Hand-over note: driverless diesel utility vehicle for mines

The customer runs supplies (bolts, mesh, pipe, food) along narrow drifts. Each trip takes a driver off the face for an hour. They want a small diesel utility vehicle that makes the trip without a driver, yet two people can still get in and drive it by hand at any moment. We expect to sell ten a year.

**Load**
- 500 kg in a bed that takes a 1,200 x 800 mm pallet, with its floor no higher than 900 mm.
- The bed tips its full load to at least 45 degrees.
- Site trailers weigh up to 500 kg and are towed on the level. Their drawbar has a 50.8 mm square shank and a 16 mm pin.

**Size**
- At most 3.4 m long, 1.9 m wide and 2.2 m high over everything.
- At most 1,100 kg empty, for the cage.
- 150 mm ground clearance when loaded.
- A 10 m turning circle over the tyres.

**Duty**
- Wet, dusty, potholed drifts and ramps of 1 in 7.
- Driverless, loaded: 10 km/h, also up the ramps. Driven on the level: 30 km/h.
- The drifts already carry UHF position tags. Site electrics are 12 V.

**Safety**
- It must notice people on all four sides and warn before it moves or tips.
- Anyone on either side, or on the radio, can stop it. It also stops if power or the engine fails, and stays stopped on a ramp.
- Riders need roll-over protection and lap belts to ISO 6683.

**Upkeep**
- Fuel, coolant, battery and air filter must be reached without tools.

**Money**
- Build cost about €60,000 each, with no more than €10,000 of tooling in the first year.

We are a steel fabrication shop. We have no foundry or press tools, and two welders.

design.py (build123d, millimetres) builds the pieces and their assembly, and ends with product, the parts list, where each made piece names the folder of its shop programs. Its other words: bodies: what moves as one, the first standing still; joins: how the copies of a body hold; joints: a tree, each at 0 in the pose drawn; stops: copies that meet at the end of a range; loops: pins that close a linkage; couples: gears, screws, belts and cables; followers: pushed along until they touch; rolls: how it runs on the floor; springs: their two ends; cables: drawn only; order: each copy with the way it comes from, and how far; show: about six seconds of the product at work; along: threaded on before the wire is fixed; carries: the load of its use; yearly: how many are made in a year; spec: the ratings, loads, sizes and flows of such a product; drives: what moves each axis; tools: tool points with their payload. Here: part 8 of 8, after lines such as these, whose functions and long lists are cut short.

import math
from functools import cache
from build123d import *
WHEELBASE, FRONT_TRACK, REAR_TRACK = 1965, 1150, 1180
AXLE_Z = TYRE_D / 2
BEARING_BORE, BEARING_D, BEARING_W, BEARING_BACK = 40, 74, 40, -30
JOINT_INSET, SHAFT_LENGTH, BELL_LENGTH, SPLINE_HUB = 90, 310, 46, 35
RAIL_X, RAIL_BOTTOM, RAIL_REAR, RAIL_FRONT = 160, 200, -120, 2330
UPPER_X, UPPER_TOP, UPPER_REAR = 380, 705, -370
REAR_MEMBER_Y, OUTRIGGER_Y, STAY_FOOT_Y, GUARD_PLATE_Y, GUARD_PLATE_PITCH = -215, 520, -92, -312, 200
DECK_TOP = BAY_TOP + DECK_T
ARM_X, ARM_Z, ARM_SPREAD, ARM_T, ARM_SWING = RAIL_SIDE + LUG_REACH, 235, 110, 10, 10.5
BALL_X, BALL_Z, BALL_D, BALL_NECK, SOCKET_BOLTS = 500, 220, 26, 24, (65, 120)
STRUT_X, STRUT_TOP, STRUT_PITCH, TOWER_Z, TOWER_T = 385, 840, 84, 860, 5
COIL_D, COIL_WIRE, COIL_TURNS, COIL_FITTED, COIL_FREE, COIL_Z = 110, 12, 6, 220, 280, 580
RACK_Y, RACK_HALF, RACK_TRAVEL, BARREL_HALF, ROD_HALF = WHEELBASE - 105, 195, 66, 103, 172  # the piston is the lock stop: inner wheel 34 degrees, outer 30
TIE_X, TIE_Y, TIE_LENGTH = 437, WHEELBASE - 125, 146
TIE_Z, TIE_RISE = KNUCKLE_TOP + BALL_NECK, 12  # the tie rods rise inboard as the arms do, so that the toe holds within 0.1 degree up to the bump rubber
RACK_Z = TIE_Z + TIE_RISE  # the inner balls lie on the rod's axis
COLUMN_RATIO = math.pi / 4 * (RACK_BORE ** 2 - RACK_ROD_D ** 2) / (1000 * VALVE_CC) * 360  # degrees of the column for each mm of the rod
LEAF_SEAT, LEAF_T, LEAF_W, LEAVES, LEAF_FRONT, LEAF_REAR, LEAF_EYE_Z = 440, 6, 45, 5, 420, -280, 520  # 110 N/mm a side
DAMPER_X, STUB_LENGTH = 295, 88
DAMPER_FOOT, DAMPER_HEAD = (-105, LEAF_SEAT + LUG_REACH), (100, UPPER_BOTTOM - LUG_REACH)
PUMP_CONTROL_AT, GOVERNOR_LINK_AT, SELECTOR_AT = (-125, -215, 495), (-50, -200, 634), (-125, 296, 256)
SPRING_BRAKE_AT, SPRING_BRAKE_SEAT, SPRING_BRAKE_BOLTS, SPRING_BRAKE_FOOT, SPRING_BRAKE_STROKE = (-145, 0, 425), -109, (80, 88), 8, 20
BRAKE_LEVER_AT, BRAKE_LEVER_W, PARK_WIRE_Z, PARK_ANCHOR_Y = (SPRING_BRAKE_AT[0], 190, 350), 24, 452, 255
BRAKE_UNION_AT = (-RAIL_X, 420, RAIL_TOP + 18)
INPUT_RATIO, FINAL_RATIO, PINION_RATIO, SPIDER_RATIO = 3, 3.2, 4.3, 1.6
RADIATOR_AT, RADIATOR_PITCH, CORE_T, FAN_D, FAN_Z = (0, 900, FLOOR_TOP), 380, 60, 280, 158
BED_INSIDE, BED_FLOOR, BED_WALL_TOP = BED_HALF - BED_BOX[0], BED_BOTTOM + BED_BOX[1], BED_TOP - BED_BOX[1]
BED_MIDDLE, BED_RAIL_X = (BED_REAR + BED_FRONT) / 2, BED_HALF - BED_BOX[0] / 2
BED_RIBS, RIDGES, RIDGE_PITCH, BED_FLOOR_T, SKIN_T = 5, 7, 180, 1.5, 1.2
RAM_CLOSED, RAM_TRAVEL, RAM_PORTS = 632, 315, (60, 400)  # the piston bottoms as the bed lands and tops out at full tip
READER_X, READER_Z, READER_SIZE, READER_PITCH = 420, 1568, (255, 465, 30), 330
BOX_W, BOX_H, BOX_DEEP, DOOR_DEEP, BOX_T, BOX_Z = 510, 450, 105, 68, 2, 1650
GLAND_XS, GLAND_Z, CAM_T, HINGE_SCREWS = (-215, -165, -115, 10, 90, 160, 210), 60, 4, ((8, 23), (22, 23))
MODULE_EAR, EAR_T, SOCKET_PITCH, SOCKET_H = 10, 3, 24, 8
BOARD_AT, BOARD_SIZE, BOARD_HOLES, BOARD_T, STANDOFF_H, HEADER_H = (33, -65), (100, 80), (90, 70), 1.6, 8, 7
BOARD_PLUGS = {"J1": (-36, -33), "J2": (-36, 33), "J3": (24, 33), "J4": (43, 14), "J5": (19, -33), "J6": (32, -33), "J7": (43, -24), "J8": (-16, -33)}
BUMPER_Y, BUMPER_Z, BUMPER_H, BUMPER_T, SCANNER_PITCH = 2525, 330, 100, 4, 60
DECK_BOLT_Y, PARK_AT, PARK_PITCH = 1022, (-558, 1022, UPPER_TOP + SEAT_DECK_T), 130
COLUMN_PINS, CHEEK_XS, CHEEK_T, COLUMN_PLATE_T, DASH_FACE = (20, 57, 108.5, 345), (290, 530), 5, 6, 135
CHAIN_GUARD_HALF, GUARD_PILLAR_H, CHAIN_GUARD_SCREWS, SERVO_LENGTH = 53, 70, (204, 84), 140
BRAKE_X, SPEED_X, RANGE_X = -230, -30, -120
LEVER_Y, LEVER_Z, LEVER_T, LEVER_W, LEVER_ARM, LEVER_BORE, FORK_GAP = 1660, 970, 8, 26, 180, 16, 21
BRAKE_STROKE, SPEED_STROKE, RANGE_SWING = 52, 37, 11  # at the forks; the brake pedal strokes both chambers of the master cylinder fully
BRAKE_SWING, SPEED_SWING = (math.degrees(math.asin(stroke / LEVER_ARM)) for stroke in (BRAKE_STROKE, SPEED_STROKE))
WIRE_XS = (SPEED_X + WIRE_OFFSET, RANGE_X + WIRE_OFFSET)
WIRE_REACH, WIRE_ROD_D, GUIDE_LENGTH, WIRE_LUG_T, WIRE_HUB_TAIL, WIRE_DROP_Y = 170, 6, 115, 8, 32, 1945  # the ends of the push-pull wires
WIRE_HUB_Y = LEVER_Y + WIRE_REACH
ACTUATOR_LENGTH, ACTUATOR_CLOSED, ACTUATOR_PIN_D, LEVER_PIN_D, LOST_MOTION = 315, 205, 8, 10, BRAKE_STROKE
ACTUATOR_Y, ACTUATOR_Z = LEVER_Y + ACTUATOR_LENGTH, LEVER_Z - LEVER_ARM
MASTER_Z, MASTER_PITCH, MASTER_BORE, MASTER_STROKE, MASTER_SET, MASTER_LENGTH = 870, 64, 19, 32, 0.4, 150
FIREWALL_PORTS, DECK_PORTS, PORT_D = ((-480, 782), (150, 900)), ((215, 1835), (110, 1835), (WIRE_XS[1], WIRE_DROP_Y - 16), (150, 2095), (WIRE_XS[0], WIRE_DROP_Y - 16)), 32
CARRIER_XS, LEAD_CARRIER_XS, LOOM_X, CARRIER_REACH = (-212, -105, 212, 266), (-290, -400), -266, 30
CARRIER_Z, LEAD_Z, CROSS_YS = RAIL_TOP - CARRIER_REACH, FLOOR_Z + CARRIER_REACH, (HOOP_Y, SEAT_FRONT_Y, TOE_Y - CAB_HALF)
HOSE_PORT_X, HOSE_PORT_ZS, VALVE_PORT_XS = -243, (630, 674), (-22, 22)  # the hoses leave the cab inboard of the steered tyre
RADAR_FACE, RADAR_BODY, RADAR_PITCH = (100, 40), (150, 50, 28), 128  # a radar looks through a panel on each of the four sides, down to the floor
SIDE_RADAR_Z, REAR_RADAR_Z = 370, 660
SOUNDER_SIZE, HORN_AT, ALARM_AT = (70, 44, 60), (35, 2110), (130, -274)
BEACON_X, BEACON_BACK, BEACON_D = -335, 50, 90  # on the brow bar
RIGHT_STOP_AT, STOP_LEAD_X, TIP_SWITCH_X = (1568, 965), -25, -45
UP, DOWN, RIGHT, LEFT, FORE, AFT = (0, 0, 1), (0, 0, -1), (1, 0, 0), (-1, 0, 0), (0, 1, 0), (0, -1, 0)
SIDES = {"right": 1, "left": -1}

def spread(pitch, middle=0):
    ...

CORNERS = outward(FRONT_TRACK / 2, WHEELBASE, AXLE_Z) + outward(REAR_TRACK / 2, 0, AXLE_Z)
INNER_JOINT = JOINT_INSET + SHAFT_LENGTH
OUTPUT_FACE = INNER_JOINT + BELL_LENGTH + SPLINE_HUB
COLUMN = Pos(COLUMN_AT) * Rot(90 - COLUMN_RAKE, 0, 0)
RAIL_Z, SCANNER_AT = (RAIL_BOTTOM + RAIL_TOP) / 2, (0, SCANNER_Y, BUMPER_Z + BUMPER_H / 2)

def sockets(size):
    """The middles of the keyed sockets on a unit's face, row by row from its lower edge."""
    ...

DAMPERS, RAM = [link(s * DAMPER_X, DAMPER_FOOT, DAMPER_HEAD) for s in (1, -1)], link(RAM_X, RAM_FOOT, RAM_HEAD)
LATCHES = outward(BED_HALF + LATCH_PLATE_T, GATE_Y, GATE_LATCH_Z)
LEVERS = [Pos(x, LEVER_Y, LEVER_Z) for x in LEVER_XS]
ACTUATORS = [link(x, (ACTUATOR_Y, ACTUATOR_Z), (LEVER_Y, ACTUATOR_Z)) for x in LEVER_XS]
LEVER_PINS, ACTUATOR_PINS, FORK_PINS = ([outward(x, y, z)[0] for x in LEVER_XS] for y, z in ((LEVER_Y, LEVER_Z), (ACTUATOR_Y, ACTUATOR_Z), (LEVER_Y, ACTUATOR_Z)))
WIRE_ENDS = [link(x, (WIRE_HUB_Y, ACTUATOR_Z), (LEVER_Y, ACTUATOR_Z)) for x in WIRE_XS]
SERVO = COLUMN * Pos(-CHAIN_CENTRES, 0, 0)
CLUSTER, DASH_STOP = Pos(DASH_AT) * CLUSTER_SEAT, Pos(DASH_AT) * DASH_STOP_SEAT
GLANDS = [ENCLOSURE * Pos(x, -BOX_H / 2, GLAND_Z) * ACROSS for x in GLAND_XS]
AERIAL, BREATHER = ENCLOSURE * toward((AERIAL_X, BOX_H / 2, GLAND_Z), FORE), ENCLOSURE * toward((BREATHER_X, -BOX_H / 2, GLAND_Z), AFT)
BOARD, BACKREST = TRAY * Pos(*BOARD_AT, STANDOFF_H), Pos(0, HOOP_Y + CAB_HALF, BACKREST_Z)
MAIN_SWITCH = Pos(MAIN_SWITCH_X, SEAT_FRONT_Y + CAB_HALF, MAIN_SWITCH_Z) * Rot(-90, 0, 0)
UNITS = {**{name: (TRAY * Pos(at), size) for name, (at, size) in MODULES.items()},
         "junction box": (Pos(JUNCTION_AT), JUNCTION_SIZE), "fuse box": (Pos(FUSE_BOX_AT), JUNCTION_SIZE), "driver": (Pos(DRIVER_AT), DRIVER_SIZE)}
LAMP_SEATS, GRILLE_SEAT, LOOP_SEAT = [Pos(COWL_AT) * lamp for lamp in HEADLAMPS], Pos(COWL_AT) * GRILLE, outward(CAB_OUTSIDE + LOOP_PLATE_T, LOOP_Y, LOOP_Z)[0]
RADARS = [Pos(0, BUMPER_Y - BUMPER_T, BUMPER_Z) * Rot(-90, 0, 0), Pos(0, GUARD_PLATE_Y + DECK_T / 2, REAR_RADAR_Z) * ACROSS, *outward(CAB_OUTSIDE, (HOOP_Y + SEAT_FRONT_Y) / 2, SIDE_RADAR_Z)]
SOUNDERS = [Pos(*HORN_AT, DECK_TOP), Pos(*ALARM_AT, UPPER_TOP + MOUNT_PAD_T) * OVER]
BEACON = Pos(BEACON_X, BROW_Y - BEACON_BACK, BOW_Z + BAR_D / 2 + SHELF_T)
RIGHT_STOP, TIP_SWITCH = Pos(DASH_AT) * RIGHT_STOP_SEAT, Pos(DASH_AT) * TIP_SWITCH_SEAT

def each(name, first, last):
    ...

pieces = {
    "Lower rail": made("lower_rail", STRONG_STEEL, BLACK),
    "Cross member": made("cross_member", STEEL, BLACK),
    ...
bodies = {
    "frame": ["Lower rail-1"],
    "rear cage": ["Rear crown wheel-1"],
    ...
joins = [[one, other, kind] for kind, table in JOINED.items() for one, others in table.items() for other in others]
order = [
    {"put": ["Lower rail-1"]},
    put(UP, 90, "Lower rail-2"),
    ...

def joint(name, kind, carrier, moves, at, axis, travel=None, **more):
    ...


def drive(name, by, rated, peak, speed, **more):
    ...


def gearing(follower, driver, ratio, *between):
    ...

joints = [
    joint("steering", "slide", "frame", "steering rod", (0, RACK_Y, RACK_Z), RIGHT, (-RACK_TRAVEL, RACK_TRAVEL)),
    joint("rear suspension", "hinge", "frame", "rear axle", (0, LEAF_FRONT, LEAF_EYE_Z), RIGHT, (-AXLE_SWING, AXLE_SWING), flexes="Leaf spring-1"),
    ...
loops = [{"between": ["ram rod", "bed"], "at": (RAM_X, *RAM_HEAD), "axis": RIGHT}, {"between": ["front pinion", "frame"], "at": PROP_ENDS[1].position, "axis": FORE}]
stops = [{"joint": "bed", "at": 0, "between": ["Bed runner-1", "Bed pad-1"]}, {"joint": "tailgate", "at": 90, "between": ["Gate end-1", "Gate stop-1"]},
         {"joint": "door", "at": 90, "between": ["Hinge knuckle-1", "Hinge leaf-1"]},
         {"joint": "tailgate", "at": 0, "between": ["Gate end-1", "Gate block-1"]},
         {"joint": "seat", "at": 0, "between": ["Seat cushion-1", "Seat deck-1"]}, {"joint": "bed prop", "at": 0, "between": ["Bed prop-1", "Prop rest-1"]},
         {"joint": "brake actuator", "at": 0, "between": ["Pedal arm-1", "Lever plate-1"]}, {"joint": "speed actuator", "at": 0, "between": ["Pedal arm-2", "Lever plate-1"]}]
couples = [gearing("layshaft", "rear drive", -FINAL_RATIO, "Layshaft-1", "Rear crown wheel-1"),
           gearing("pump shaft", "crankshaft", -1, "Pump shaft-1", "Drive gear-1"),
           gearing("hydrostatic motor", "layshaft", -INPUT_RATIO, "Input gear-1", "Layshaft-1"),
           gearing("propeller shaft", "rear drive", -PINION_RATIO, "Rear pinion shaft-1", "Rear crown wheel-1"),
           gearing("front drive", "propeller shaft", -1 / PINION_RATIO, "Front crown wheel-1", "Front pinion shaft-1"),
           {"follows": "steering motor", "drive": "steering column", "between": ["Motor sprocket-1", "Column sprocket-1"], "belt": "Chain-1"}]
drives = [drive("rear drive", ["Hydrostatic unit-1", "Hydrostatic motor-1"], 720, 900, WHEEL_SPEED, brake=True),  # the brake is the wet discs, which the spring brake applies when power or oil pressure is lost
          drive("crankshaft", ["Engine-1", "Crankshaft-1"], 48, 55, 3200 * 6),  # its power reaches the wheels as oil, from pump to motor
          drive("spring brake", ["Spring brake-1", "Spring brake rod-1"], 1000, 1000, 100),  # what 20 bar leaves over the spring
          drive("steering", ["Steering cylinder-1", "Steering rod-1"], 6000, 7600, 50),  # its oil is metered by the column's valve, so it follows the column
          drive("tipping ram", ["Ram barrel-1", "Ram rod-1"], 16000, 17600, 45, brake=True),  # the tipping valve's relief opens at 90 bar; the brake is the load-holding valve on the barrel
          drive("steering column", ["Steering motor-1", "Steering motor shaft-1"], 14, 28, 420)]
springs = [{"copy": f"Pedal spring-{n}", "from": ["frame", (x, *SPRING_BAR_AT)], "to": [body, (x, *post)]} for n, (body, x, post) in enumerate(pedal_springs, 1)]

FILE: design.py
for n, (side, s) in enumerate(SIDES.items(), 1):
    ball, top = Vector(s * BALL_X, WHEELBASE, BALL_Z), Vector(s * STRUT_X, WHEELBASE, STRUT_TOP)
    joints += [
        joint(f"{side} suspension", "hinge", "frame", f"{side} arm", (s * ARM_X, WHEELBASE, ARM_Z), (0, -s, 0), (-ARM_SWING, ARM_SWING)),
        joint(f"{side} kingpin", "ball", f"{side} arm", f"{side} knuckle", ball, (top - ball).normalized()),
        joint(f"{side} strut", "slide", f"{side} knuckle", f"{side} strut rod", top, UP),
        joint(f"{side} tie rod", "ball", "steering rod", f"{side} tie rod", (s * RACK_HALF, RACK_Y, RACK_Z), UP),
        joint(f"{side} damper swing", "hinge", "rear axle", f"{side} damper", (s * DAMPER_X, *DAMPER_FOOT), RIGHT),
        joint(f"{side} damper", "slide", f"{side} damper", f"{side} damper rod", (s * DAMPER_X, *DAMPER_FOOT), Plane(DAMPERS[0]).z_dir),
        joint(f"{side} latch", "slide", "bed", f"{side} latch", LATCHES[n - 1].position, (s, 0, 0), (0, 10), holds_by=[f"Latch body-{n}", f"Latch pin-{n}"]),
    ]
    loops += [{"between": [f"{side} strut rod", "frame"], "type": "ball", "at": top, "axis": UP},
              {"between": [f"{side} tie rod", f"{side} knuckle"], "type": "ball", "at": (s * TIE_X, TIE_Y, TIE_Z), "axis": UP},
              {"between": [f"{side} damper rod", "frame"], "at": (s * DAMPER_X, *DAMPER_HEAD), "axis": RIGHT}]
    springs += [{"copy": f"Coil spring-{n}", "from": [f"{side} knuckle", (top.X, top.Y, COIL_Z)], "to": [f"{side} strut rod", (top.X, top.Y, COIL_Z + COIL_FITTED)]},
                {"copy": f"Leaf spring-{n}", "from": ["frame", (s * UPPER_X, LEAF_FRONT, LEAF_EYE_Z)], "to": ["rear axle", (s * UPPER_X, 0, LEAF_SEAT)]}]
for end, y, corners, carriers in (("front", WHEELBASE, CORNERS[:2], ("right knuckle", "left knuckle")), ("rear", 0, CORNERS[2:], ("rear axle",) * 2)):
    middle, spider, side_gear = (0, y, AXLE_Z), f"{end.title()} spider gear", f"{end.title()} side shaft"
    joints.append(joint(f"{end} drive", "hinge", "frame", f"{end} cage", middle, LEFT))
    for n, (name, axis) in enumerate(((f"{end} first spider", FORE), (f"{end} second spider", AFT)), 1):
        joints.append(joint(name, "hinge", f"{end} cage", name, middle, axis))
        couples.append(gearing(name, f"right {end} wheel", SPIDER_RATIO, f"{spider}-{n}", f"{side_gear}-1"))
    couples.append(gearing(f"left {end} wheel", f"{end} first spider", -1 / SPIDER_RATIO, f"{side_gear}-2", f"{spider}-1"))
    for name, corner, carrier in zip((f"{side} {end}" for side in SIDES), corners, carriers):
        output, inner, outer, *rows = ((corner * Pos(0, 0, z)).position for z in (-OUTPUT_FACE, -INNER_JOINT, -JOINT_INSET, *spread(BEARING_W / 2, BEARING_BACK + BEARING_W / 2)))
        joints += [
            joint(f"{name} wheel", "hinge", f"{end} cage", f"{name} output", output, LEFT),
            joint(f"{name} inner cross", "hinge", f"{name} output", f"{name} inner cross", inner, FORE),
            joint(f"{name} shaft", "hinge", f"{name} inner cross", f"{name} shaft", inner, UP),
            joint(f"{name} plunge", "slide", f"{name} shaft", f"{name} bar", inner, RIGHT),
            joint(f"{name} outer cross", "hinge", f"{name} bar", f"{name} outer cross", outer, UP),
            joint(f"{name} stub shaft", "hinge", f"{name} outer cross", f"{name} wheel", outer, FORE),
        ]
        loops += [{"between": [f"{name} wheel", carrier], "at": ball_row, "axis": LEFT} for ball_row in rows]
for n, (name, body, swing) in enumerate((("brake", "brake pedal", (0, BRAKE_SWING)), ("speed", "speed pedal", (0, SPEED_SWING)), ("range", "range lever", (-RANGE_SWING, RANGE_SWING))), 1):
    stroke = [round(-LEVER_ARM * math.sin(math.radians(angle))) for angle in swing[::-1]]
    joints += [joint(body, "hinge", "frame", body, LEVERS[n - 1].position, RIGHT),
               joint(f"{name} actuator swing", "hinge", "frame", f"{name} actuator", ACTUATORS[n - 1].position, RIGHT),
               joint(f"{name} actuator", "slide", f"{name} actuator", f"{name} rod", ACTUATORS[n - 1].position, AFT, stroke)]
    loops.append({"between": [f"{name} fork" if "pedal" in body else f"{name} rod", body], "at": FORK_PINS[n - 1].position, "axis": RIGHT})
    drives.append(drive(f"{name} actuator", [f"Actuator-{n}", f"Actuator rod-{n}" if "pedal" in body else "Range rod-1"], 1200, 1500, 70))
    if "pedal" in body:  # the pedal's spring keeps the fork drawn out until a foot presses
        joints.append(joint(f"{name} by foot", "slide", f"{name} rod", f"{name} fork", ACTUATORS[n - 1].position, FORE, (0, -stroke[0])))
        stops.append({"joint": f"{name} by foot", "at": 0, "between": [f"Sliding fork-{n}", f"Actuator rod-{n}"]})
stops += [{"joint": "brake by foot", "at": LOST_MOTION, "between": ["Sliding fork-1", "Actuator rod-1"]},
          {"joint": "speed pedal", "at": SPEED_SWING, "between": ["Pedal arm-2", "Pedal stop screw-1"]}]

for n, (name, body) in enumerate((("speed", "speed pedal"), ("range", "range rod"))):
    joints += [joint(f"{name} wire swivel", "hinge", "frame", f"{name} wire guide", WIRE_ENDS[n].position, RIGHT),
               joint(f"{name} wire", "slide", f"{name} wire guide", f"{name} wire rod", WIRE_ENDS[n].position, AFT)]
    loops.append({"between": [f"{name} wire rod", body], "at": (WIRE_XS[n], LEVER_Y, ACTUATOR_Z), "axis": RIGHT})

# Cables, hoses and control wires

def cable(d, finish, *route, radius=0):
    """Runs from corner to corner, with a round bend at each; a body's name among the corners carries those after it."""
    body, corners = "frame", []
    for item in route:
        if isinstance(item, str):
            body = item
        else:
            corners.append((body, Vector(item)))
    legs = [b - a for (_, a), (_, b) in zip(corners, corners[1:])]
    through = [[*corners[0], legs[0].normalized()]]
    for (body, corner), before, after in zip(corners[1:], legs, legs[1:]):
        setback = (radius or BEND_RADII * d) * math.tan(math.radians(before.get_angle(after)) / 2)
        through += [[body, corner + leg.normalized() * reach, leg.normalized()] for leg, reach in ((before, -setback), (after, setback))]
    return {"d": d, "finish": finish, "through": [*through, [*corners[-1], legs[-1].normalized()]]}


def plug(unit, n, rise):
    """The mouth of a unit's socket, and the corner so far in front of it."""
    place, size = UNITS[unit]
    return [(place * Pos(*sockets(size)[n], size[2] + SOCKET_H + z)).position for z in (0, rise)]


def header(name, rise):
    return [(BOARD * Pos(*BOARD_PLUGS[name], BOARD_T + z)).position for z in (HEADER_H, rise)]


def jumper(start, end):
    return cable(4, GREY_LEAD, *start, *end[::-1])


def gland(n, unit, socket, rise, low):
    """From a socket in the enclosure down through a gland to that height."""
    return [*plug(unit, socket, rise), *((GLAND_XS[n], GLANDS[n].position.Y, z) for z in (BOX_Z - BOX_H / 2 + 40, low))]


def port(n, dx, dy, *zs):
    return [(DECK_PORTS[n][0] + dx, DECK_PORTS[n][1] + dy, z) for z in zs]


def valve_hose(n, side, y):
    """From the steering valve's tail down and inboard, then through the firewall as far as y."""
    z = HOSE_PORT_ZS[n] + side * 5.5
    return [*((COLUMN * Pos(VALVE_PORT_XS[n] + side * 5.5, 0, along)).position for along in (-118, -150)), (HOSE_PORT_X, 1682 + side * 7, z), (HOSE_PORT_X, y, z)]


def control_wire(x, z, *end):
    """From its hub through the deck, then straight back under the floor and inside the left rail."""
    return cable(6, BLACK_LEAD, (x, WIRE_HUB_Y + WIRE_HUB_TAIL, ACTUATOR_Z), (x, WIRE_DROP_Y, ACTUATOR_Z), (x, WIRE_DROP_Y, 665), (CARRIER_XS[1], 2020 - z, z + 295), (CARRIER_XS[1], 2020 - z, z),
                 (CARRIER_XS[1], 770, z), (SELECTOR_AT[0], 700, z), *end, radius=WIRE_BEND)


def rear_lead(socket, n, *end):
    """From the fuse box past the radiator's left side to the upper rail."""
    x, _, z = end[0]
    return cable(7, BLACK_LEAD, *plug("fuse box", socket, 145 + 15 * n), (-235, 850, 570 + 15 * n), (-250, 760, 585 + 15 * n), (x, 690, z), *end)


def round_exhaust(n, x):
    """Lane n along the left upper rail, then on top of the rear member, which shields it from the tail pipe, as far as x."""
    rail, member, top = 9 * n - 331, REAR_MEMBER_Y + 9 * (n - 1.5), UPPER_TOP + 4
    return [(rail, 400, top), (rail, member, top), (x, member, top)]


def ram_hose(z, rise):
    return ["ram", *((RAM * Pos(0, y, z)).position for y in (40, 40 + rise)), "frame"]


def radar_plug(n, end, reach):
    """The corner so far beyond one end of a radar, and the socket in that end."""
    return [(RADARS[n] * Pos(end * (RADAR_BODY[0] / 2 + x), 0, -RADAR_BODY[2] / 2)).position for x in (reach, 0)]


BEND_RADII, WIRE_BEND = 3.6, 75
YELLOW_LEAD, BLACK_LEAD, GREY_LEAD, RED_LEAD, HOSE, PIPE = "#e6c83c plastic", "black plastic", "grey plastic", "red plastic", "black rubber", "steel"
# Rails. Vehicle, 12 V: 60 Ah battery, lockable isolator and 60 A alternator; 25 mm2 to the starter and to the fuse box (125 A main fuse).
#   Front, 12 V 80 A: fuse box to junction box, 2 x 16 mm2; it draws 62.5 A with all four motors at their peak and the headlamps on.
#   Clean, 12 V 15 A: fuse box to the buffer battery, 2 x 2.5 mm2, gland 4.
# Motor driver, 25 A a channel, fed by the junction box on 2 x 10 mm2: steering motor (20 A peak) with its encoder; brake, speed and range
#   actuators (12 A) with their potentiometers; the steering cylinder's encoder. Each has one cable, with a pair of 2.5 mm2 for the motor.
# Trunk, gland 5, to the junction box: CAN, Ethernet to the scanner, the two stop loops of the dash button and the right stop station, and the stop board's three outputs.
# Control loom, junction box to fuse box: CAN, and the stop board's feeds for the fuel solenoid and the spring brake's dump valve.
# Stop board: dash button, right stop station, left stop station (gland 3) and radio receiver in series hold two relays; when they drop, or 12 V is lost, the driver
#   loses its enable, the fuel solenoid shuts, and the dump valve (1 A) opens, so that the spring brake applies itself and stays on.
#   The pump's own spring centres it as the charge pressure falls. The computer parks by opening an output in series with the valve.
# Network switch: left lamp and beacon (gland 1), camera (2), right lamp (7). Computer: tag reader (6). Junction box: scanner, headlamps, cluster, front encoders.
# Fuse box: engine loom (alternator, glow plugs, solenoids), radiator fan (15 A), fuel sender, tail lamps, dump valve, tipping valve,
#   the ram's position sensor, and the transaxle's lead (rear encoders, solenoids of the differential lock and the front drive clutch).
# Radars: front one and horn on the junction box; the other three and the reversing alarm on the fuse box. Each reports over CAN, so that the
#   computer slows and stops. With the key at driverless their safety contacts lie in series with the dump valve and the tipping valve.
# Tipping switch: two cores of the control loom take it straight to the tipping valve's coils; with the key at manual nothing else feeds them.
cables = [
    # Inside the enclosure
    jumper(plug("buffer", 3, 25), plug("computer", 7, 35)),
    jumper(plug("buffer", 4, 25), plug("radio", 1, 60)),
    jumper(plug("buffer", 0, 40), plug("switch", 9, 70)),
    jumper(plug("computer", 0, 25), plug("switch", 7, 45)),
    jumper(plug("switch", 4, 22), header("J1", 60)),
    *(jumper(header(name, rise), [(GLANDS[4] * Pos(*core, -z)).position for z in (9, 45)]) for name, rise, core in (("J2", 95, (0, 4)), ("J5", 45, (-4, 0)), ("J6", 35, (4, 0)), ("J8", 25, (0, -4)))),  # cores of the trunk
    jumper(plug("radio", 0, 48), header("J4", 80)),
    jumper(plug("computer", 6, 30), header("J7", 88)),
    jumper(plug("radio", 3, 30), [(AERIAL * Pos(0, 0, -z)).position for z in (12, 45)]),
    # Leads of the enclosure
    cable(8, YELLOW_LEAD, *gland(0, "switch", 0, 58, 1382), (-340, 790, 1324), (-540, 790, 1324), (-600, 860, 1324), (-652.5, 860, 1324)),
    cable(7, BLACK_LEAD, *gland(1, "switch", 1, 52, 1335), (-230, 776, 1308), (-592, 776, 1308), (-592, 776, 1535), (-592, 850, 1535), (-695, 850, 1535)),
    cable(7, YELLOW_LEAD, *header("J3", 135), *gland(2, "switch", 2, 0, 1350)[2:], (-200, 772, 1298), (-583, 772, 1298), (-583, 772, 1110), (-583, 850, 1110), (-690, 850, 1110)),
    cable(9, YELLOW_LEAD, *gland(3, "buffer", 2, 72, 1345), (-80, 772, 1284), (-570, 772, 1284), (-570, 750, 1100), (-570, 750, 590), (-360, 750, 590), (-360, 860, 590), *plug("fuse box", 0, 110)[::-1]),
    cable(13, BLACK_LEAD, *gland(4, "computer", 4, 68, 1330), (90, 748, 1150), (90, 748, 470), (212, 744, 370), (212, 744, CARRIER_Z), (212, 1770, CARRIER_Z), (200, 1770, 580), *port(0, 0, 0, 660, 910), *plug("junction box", 4, 84)[::-1]),
    cable(7, YELLOW_LEAD, *gland(5, "computer", 3, 88, 1350), (READER_X - READER_SIZE[0] / 2 - 45, 782, 1352), (READER_X - READER_SIZE[0] / 2, 782, 1352)),
    cable(8, YELLOW_LEAD, *gland(6, "switch", 8, 106, 1382), (290, 758, 1322), (540, 785, 1324), (600, 860, 1324), (652.5, 860, 1324)),
    # Battery and fuse box
    cable(11, RED_LEAD, (-336.5, 965, 542), *plug("fuse box", 5, 136)[::-1]),
    cable(11, BLACK_LEAD, (-535, 965, 550.5), (-535, 965, 600), (-565, 1080, 600), (MAIN_SWITCH * Pos(-15, 0, -69)).position),
    cable(11, BLACK_LEAD, (MAIN_SWITCH * Pos(23, 0, -60)).position, (-300, 1215, 600), *plug("fuse box", 10, 150)[::-1]),
    cable(11, RED_LEAD, (-345, 956.5, 542), (-345, 890, 530), (LEAD_CARRIER_XS[0], 850, LEAD_Z), (LEAD_CARRIER_XS[0], 740, LEAD_Z), (-230, 500, 395), (-172.5, 500, 395)),
    cable(11, BLACK_LEAD, (MAIN_SWITCH * Pos(15, 0, -69)).position, (-535, 1130, 600), (-490, 885, 570), (LEAD_CARRIER_XS[1], 850, LEAD_Z), (LEAD_CARRIER_XS[1], 730, LEAD_Z), (-190, 620, 365), (-105, 620, 365)),
    cable(16, BLACK_LEAD, *plug("fuse box", 1, 78), (-225, 850, 462), (-205, 735, 400), (-209, 735, CARRIER_Z + 1), (-209, 1770, CARRIER_Z + 1), (-200, 1770, 550), (-200, 1885, 600), (0, 1885, 600), *port(1, 0, 0, 620, 910), *plug("junction box", 0, 84)[::-1]),
    cable(9, GREY_LEAD, *plug("fuse box", 12, 40), (-215, 1078, 445), (-300, 1078, 445), (-300, 930, 430), (-250, 750, 400), (LOOM_X, 750, CARRIER_Z), (LOOM_X, 1600, CARRIER_Z), (-230, 1755, 285), (-230, 1785, 540), (-200, 1905, 570), (144, 1960, 640),
          *port(3, -6, -5, 660, 910), *plug("junction box", 7, 84)[::-1]),
    cable(10, BLACK_LEAD, *plug("fuse box", 2, 110), (-215, 850, 515), (-250, 740, 500), (-250, 650, 495), (-202.5, 650, 495)),
    cable(6, BLACK_LEAD, *plug("fuse box", 3, 100), (-185, 830, 500), (-FAN_D / 2, 830, 500)),
    cable(5, BLACK_LEAD, *plug("fuse box", 9, 200), (230, 985, 665), (290, 965, 675), (290, 955, 644.5)),
    # The leads to the rear keep to the left upper rail, clear of the exhaust
    rear_lead(4, 0, (-335, 640, 675), *round_exhaust(3, -170), (-130, -160, UPPER_TOP + 4), (-75, -100, 690), (-75, 60, 640), (-75, 60, 597.5)),
    rear_lead(8, 1, (-344, 230, 686), (-344, 200, 480), (-220, 82, 472), (SPRING_BRAKE_AT[0] - 22, 82, 472)),
    rear_lead(13, 2, (-335, 640, 696), *round_exhaust(2, -160), (-100, -150, UPPER_TOP + 4), (-100, -150, 630), (-100, -252, 630), (-45, -252, 630), (-45, -252, 595)),
    cable(6, BLACK_LEAD, *plug("fuse box", 14, 45), (200, 1019, 450), (205, 760, 560), (300, 640, 440), "ram", *((RAM * Pos(x, 0, 110)).position for x in (70, 30))),
    cable(6, BLACK_LEAD, *plug("fuse box", 6, 215), (-340, 760, 620), (-340, 700, 709), (-340, -300, 709), (-340, -360, 680), "bed", (-340, -400, 720), (-380, -425, 720), (-437.5, -425, 720)),
    cable(5, BLACK_LEAD, "bed", (-437.5, -425, 732), (-400, -425, 732), (-350, -425, 761), (350, -425, 761), (400, -425, 732), (437.5, -425, 732)),
    # Under the bonnet
    cable(13, BLACK_LEAD, *plug("junction box", 5, 60), *plug("driver", 6, 70)[::-1]),
    cable(6, BLACK_LEAD, *plug("junction box", 10, 45), *plug("driver", 13, 55)[::-1]),
    *(cable(7, BLACK_LEAD, *plug("driver", socket, 90), f"{name} actuator", *((ACTUATORS[n] * Pos(0, y, 31)).position for y in (106, 60))) for n, (name, socket) in enumerate((("brake", 1), ("speed", 5), ("range", 3)))),
    cable(9, BLACK_LEAD, *plug("driver", 0, 110), (-470, 1900, 915), (-480, 1790, 782), (-480, 1710, 782), (SERVO * Pos(0, 12, -SERVO_LENGTH - COLUMN_PLATE_T)).position),
    cable(6, BLACK_LEAD, *plug("driver", 12, 70), *port(3, -5, 6, 886, 640), (0, 1920, 550), (0, RACK_Y, 520), (0, RACK_Y, RACK_Z + 40)),
    cable(6, BLACK_LEAD, *plug("junction box", 12, 45), *port(3, 5, -6, 871, 640), (35, WHEELBASE, 480), (35, WHEELBASE, AXLE_Z + 106)),
    cable(7, YELLOW_LEAD, *plug("junction box", 13, 60), *port(3, 6, 4, 886, 600), (60, 2200, 420), (0, 2340, 420), (0, SCANNER_AT[1] - 48, 420)),
    *(cable(6, BLACK_LEAD, *plug("junction box", socket, 90), (s * 360, 2130, 880), *((lamp * Pos(0, 0, z)).position for z in (-90, -55))) for lamp, s, socket in zip(LAMP_SEATS, (1, -1), (14, 11))),
    cable(9, BLACK_LEAD, *plug("junction box", 1, 110), (144, 1800, 900), (144, 1625, 900), (CLUSTER * Pos(34, 0, -40)).position),
    cable(6, YELLOW_LEAD, *plug("junction box", 2, 110), (156, 1800, 900), (156, 1680, 900), *((DASH_STOP * Pos(0, 0, z)).position for z in (-100, -47))),
    # Radars, sounders, beacon, right stop station and tipping switch
    cable(5, BLACK_LEAD, *plug("junction box", 17, 30), *port(3, 0, 0, 856, 560), (100, 2120, 500), (100, 2300, BUMPER_Z), *radar_plug(0, 1, 45)),
    rear_lead(18, -1, (-320, 640, 664), *round_exhaust(0, -165), (-135, -265, UPPER_TOP + 4), *radar_plug(1, -1, 37)),
    rear_lead(7, -2, (-320, 640, 652), *round_exhaust(1, -155), (-125, -258, UPPER_TOP + 4), (-70, -265, 690), (-70, -274, 610), (ALARM_AT[0], -285, 610), (ALARM_AT[0], -285, SOUNDERS[1].position.Z - SOUNDER_SIZE[2])),
    cable(5, BLACK_LEAD, *plug("fuse box", 16, 70), (-239, 1225, 475.5), (-180, 1225, SIDE_RADAR_Z), (540, 1225, SIDE_RADAR_Z), *radar_plug(2, 1, 70)),
    cable(5, BLACK_LEAD, *plug("fuse box", 15, 70), (-263, 1190, 475.5), (-330, 1190, SIDE_RADAR_Z), (-540, 1190, SIDE_RADAR_Z), *radar_plug(3, 1, 70)),
    cable(5, BLACK_LEAD, *plug("junction box", 15, 45), (*HORN_AT, 871), (*HORN_AT, DECK_TOP + SOUNDER_SIZE[2])),
    cable(5, BLACK_LEAD, (-652.5, 865, 1355), (-610, 865, 1355), (-610, 826, 1420), (-600, 826, 1812), (-600, 1404, 1812), (-450, 1404, 1830), *((BEACON * Pos(x, 0, 11)).position for x in (-BEACON_D, -BEACON_D / 2))),
    cable(5, YELLOW_LEAD, *((RIGHT_STOP * Pos(STOP_LEAD_X, 0, z)).position for z in (0, 28)), *((DASH_STOP * Pos(x, y, -40)).position for x, y in ((305, -64), (0, -64), (0, -10)))),
    cable(5, BLACK_LEAD, *plug("junction box", 3, 118), (151, 1800, 908), (151, 1660, 908), *((TIP_SWITCH * Pos(x, 0, z)).position for x, z in ((60, -75), (0, -75), (0, -47)))),
    # Steering and tipping hoses, 140 bar
    *(cable(10, HOSE, *valve_hose(1, s, 1818), (s * 55, 1818, HOSE_PORT_ZS[1] + s * 5.5), (s * 55, RACK_Y, 525), (s * 55, RACK_Y, RACK_Z + 38)) for s in (-1, 1)),
    cable(10, HOSE, *valve_hose(0, 1, 1794), (HOSE_PORT_X, 1794, 312), (HOSE_PORT_X, 1620, 312), (271.5, 1620, 312), (271.5, 1550, CARRIER_Z), (271.5, 748, CARRIER_Z), (250, 748, 500), (178, 660, 560), (178, -100, 610), (80, -170, 610), (28, -214, 610)),
    cable(10, HOSE, *valve_hose(0, -1, 1783), (HOSE_PORT_X, 1783, 323), (HOSE_PORT_X, 1600, 323), (260.5, 1600, 323), (260.5, 1540, CARRIER_Z), (260.5, 735, CARRIER_Z), (236, 735, 490), (178, 650, 545), (178, -60, 595), (122, -140, 585), (122, -215, 570), (70, -215, 570)),
    cable(10, HOSE, *ram_hose(RAM_PORTS[0], 60), (180, 420, 490), (180, 300, 490), (135, -100, 530), (125, -225, 540), (70, -225, 540)),
    cable(10, HOSE, *ram_hose(RAM_PORTS[1], 55), (130, 200, 690), (80, -100, 630), (45, -180, 632), (45, -250, 636), (45, -250, 595)),
    # Spring brake: charge pressure and drain
    *(cable(8, HOSE, (x, 60, 474), (x, -70, 474), (-125, -125, z), (-125, PUMP_CONTROL_AT[1] + 17, z)) for x, z in ((-138, 508), (-154, 528))),
    # Brake pipes, coolant, air and fuel
    cable(5, PIPE, (BRAKE_X - 18, 1870, MASTER_Z), (-300, 1870, MASTER_Z), (-300, 1900, 690), (-30, WHEELBASE, 520), (-30, WHEELBASE, AXLE_Z + 106)),
    cable(5, PIPE, (BRAKE_X - 18, 1820, MASTER_Z), (-300, 1820, MASTER_Z), (-300, 1820, 720), (-220, 1820, 720), (-220, 1770, 660), (-220, 1770, CARRIER_Z - 3), (-220, 600, CARRIER_Z - 3), (-200, 570, 298), (-RAIL_X, 480, 298), BRAKE_UNION_AT),
    cable(8, HOSE, Vector(BRAKE_UNION_AT) - (0, 12, 0), (-RAIL_X, 370, 298), (-215, 300, 310), (-170, 265, 345), (-97, 265, 345)),  # the transaxle shakes on its mounts
    cable(25, HOSE, (-120, 865, 620), (-120, 812, 620), (-55, 747, 625), (-55, 695, 625)),
    cable(25, HOSE, (-120, 865, 365), (-120, 820, 365), (-80, 760, 380), (-80, 705, 380)),
    cable(32, HOSE, (-85, 1120, 565), (205, 1120, 565), (205, 850, 590), (125, 730, 632), (112, 665, 632)),
    cable(8, HOSE, (315, 950, 644.5), (315, 950, 682), (315, 860, 682), (315, 830, 590), (230, 600, 520), (160, 600, 520)),
    cable(6, HOSE, (300, 940, 644.5), (300, 940, 682), (300, 860, 682), (300, 830, 590), (220, 625, 490), (160, 625, 490)),
    # Oil cooler
    *(cable(14, HOSE, (x, 865, 365), (x, 740, 365), (x + 45, 640, z), (x + 45, 275, z), (case, 275, z)) for x, z, case in ((110, 372, 97), (135, 395, 107))),
    # Control wires from the speed pedal, the range lever and the parking lever
    control_wire(WIRE_XS[0], CARRIER_Z - 6, (*PUMP_CONTROL_AT[:2], CARRIER_Z - 6), PUMP_CONTROL_AT),
    control_wire(WIRE_XS[1], SELECTOR_AT[2], SELECTOR_AT),
    cable(5, BLACK_LEAD, GOVERNOR_LINK_AT, (-50, -120, 634), (90, 290, 655), (128, 430, 545), (128, 500, 545), radius=WIRE_BEND),  # on from the pump's lever to the governor
    cable(6, BLACK_LEAD, (PARK_AT[0], 977, 735), (PARK_AT[0], 930, 735), (PARK_AT[0], 880, 713), (PARK_AT[0], 725, 713), (-310, 570, 470), (-250, 400, 420),
          (SPRING_BRAKE_AT[0], PARK_ANCHOR_Y + 40, PARK_WIRE_Z), "brake lever", (SPRING_BRAKE_AT[0], BRAKE_LEVER_AT[1] + BRAKE_LEVER_W / 2, PARK_WIRE_Z), radius=WIRE_BEND),
]

product = {
    "name": "Autonomous diesel utility vehicle for mines",
    "yearly": 10,
    "pieces": pieces,
    "bodies": bodies,
    "joins": joins,
    "joints": joints,
    "loops": loops,
    "stops": stops,
    "springs": springs,
    "drives": drives,
    "couples": couples,
    "followers": [{"joint": "master piston", "between": ["Master piston-1", "Pedal arm-1"], "toward": -1},
                  {"joint": "brake lever", "between": ["Brake lever-1", "Spring brake rod-1"], "toward": 1}],
    "rolls": {"along": FORE, "wheels": [[f"{end} drive", f"Tyre-{n}"] for n, end in enumerate(("front", "front", "rear", "rear"), 1)], "driven_by": "rear drive"},
    "tools": [{"on": "Bed floor-1", "at": (0, BED_MIDDLE, BED_FLOOR + 10), "payload_kg": 500}],
    "carries": [{"on": each("Floor ridge", 1, RIDGES), "newtons": 4900}, {"on": ["Seat cushion-1"], "newtons": 2000}],
    "cables": cables,
    "order": order,
    "show": [
        {"move": {"crankshaft": 180, "spring brake": SPRING_BRAKE_STROKE, "range actuator": 25, "speed actuator": -25, "speed by foot": 0}, "seconds": 0.5},
        {"move": {"rear drive": 120, "steering": 55, "steering column": 55 * COLUMN_RATIO, "right suspension": 4, "left suspension": 4, "rear suspension": -3}, "seconds": 1.2},
        {"move": {"rear drive": 240, "steering": -25, "steering column": -25 * COLUMN_RATIO, "right suspension": 0, "left suspension": 0, "rear suspension": 0,
                  "speed actuator": 0, "speed by foot": 0, "brake actuator": -28, "brake by foot": 0, "right latch": 10, "left latch": 10}, "seconds": 1.6},
        {"move": {"range actuator": 0, "spring brake": 0, "tailgate": 90, "tipping ram": 300}, "seconds": 1.5},
    ],
    "spec": {"grams": 930000, "volts": 12, "use": "vehicle, outdoor"},
}
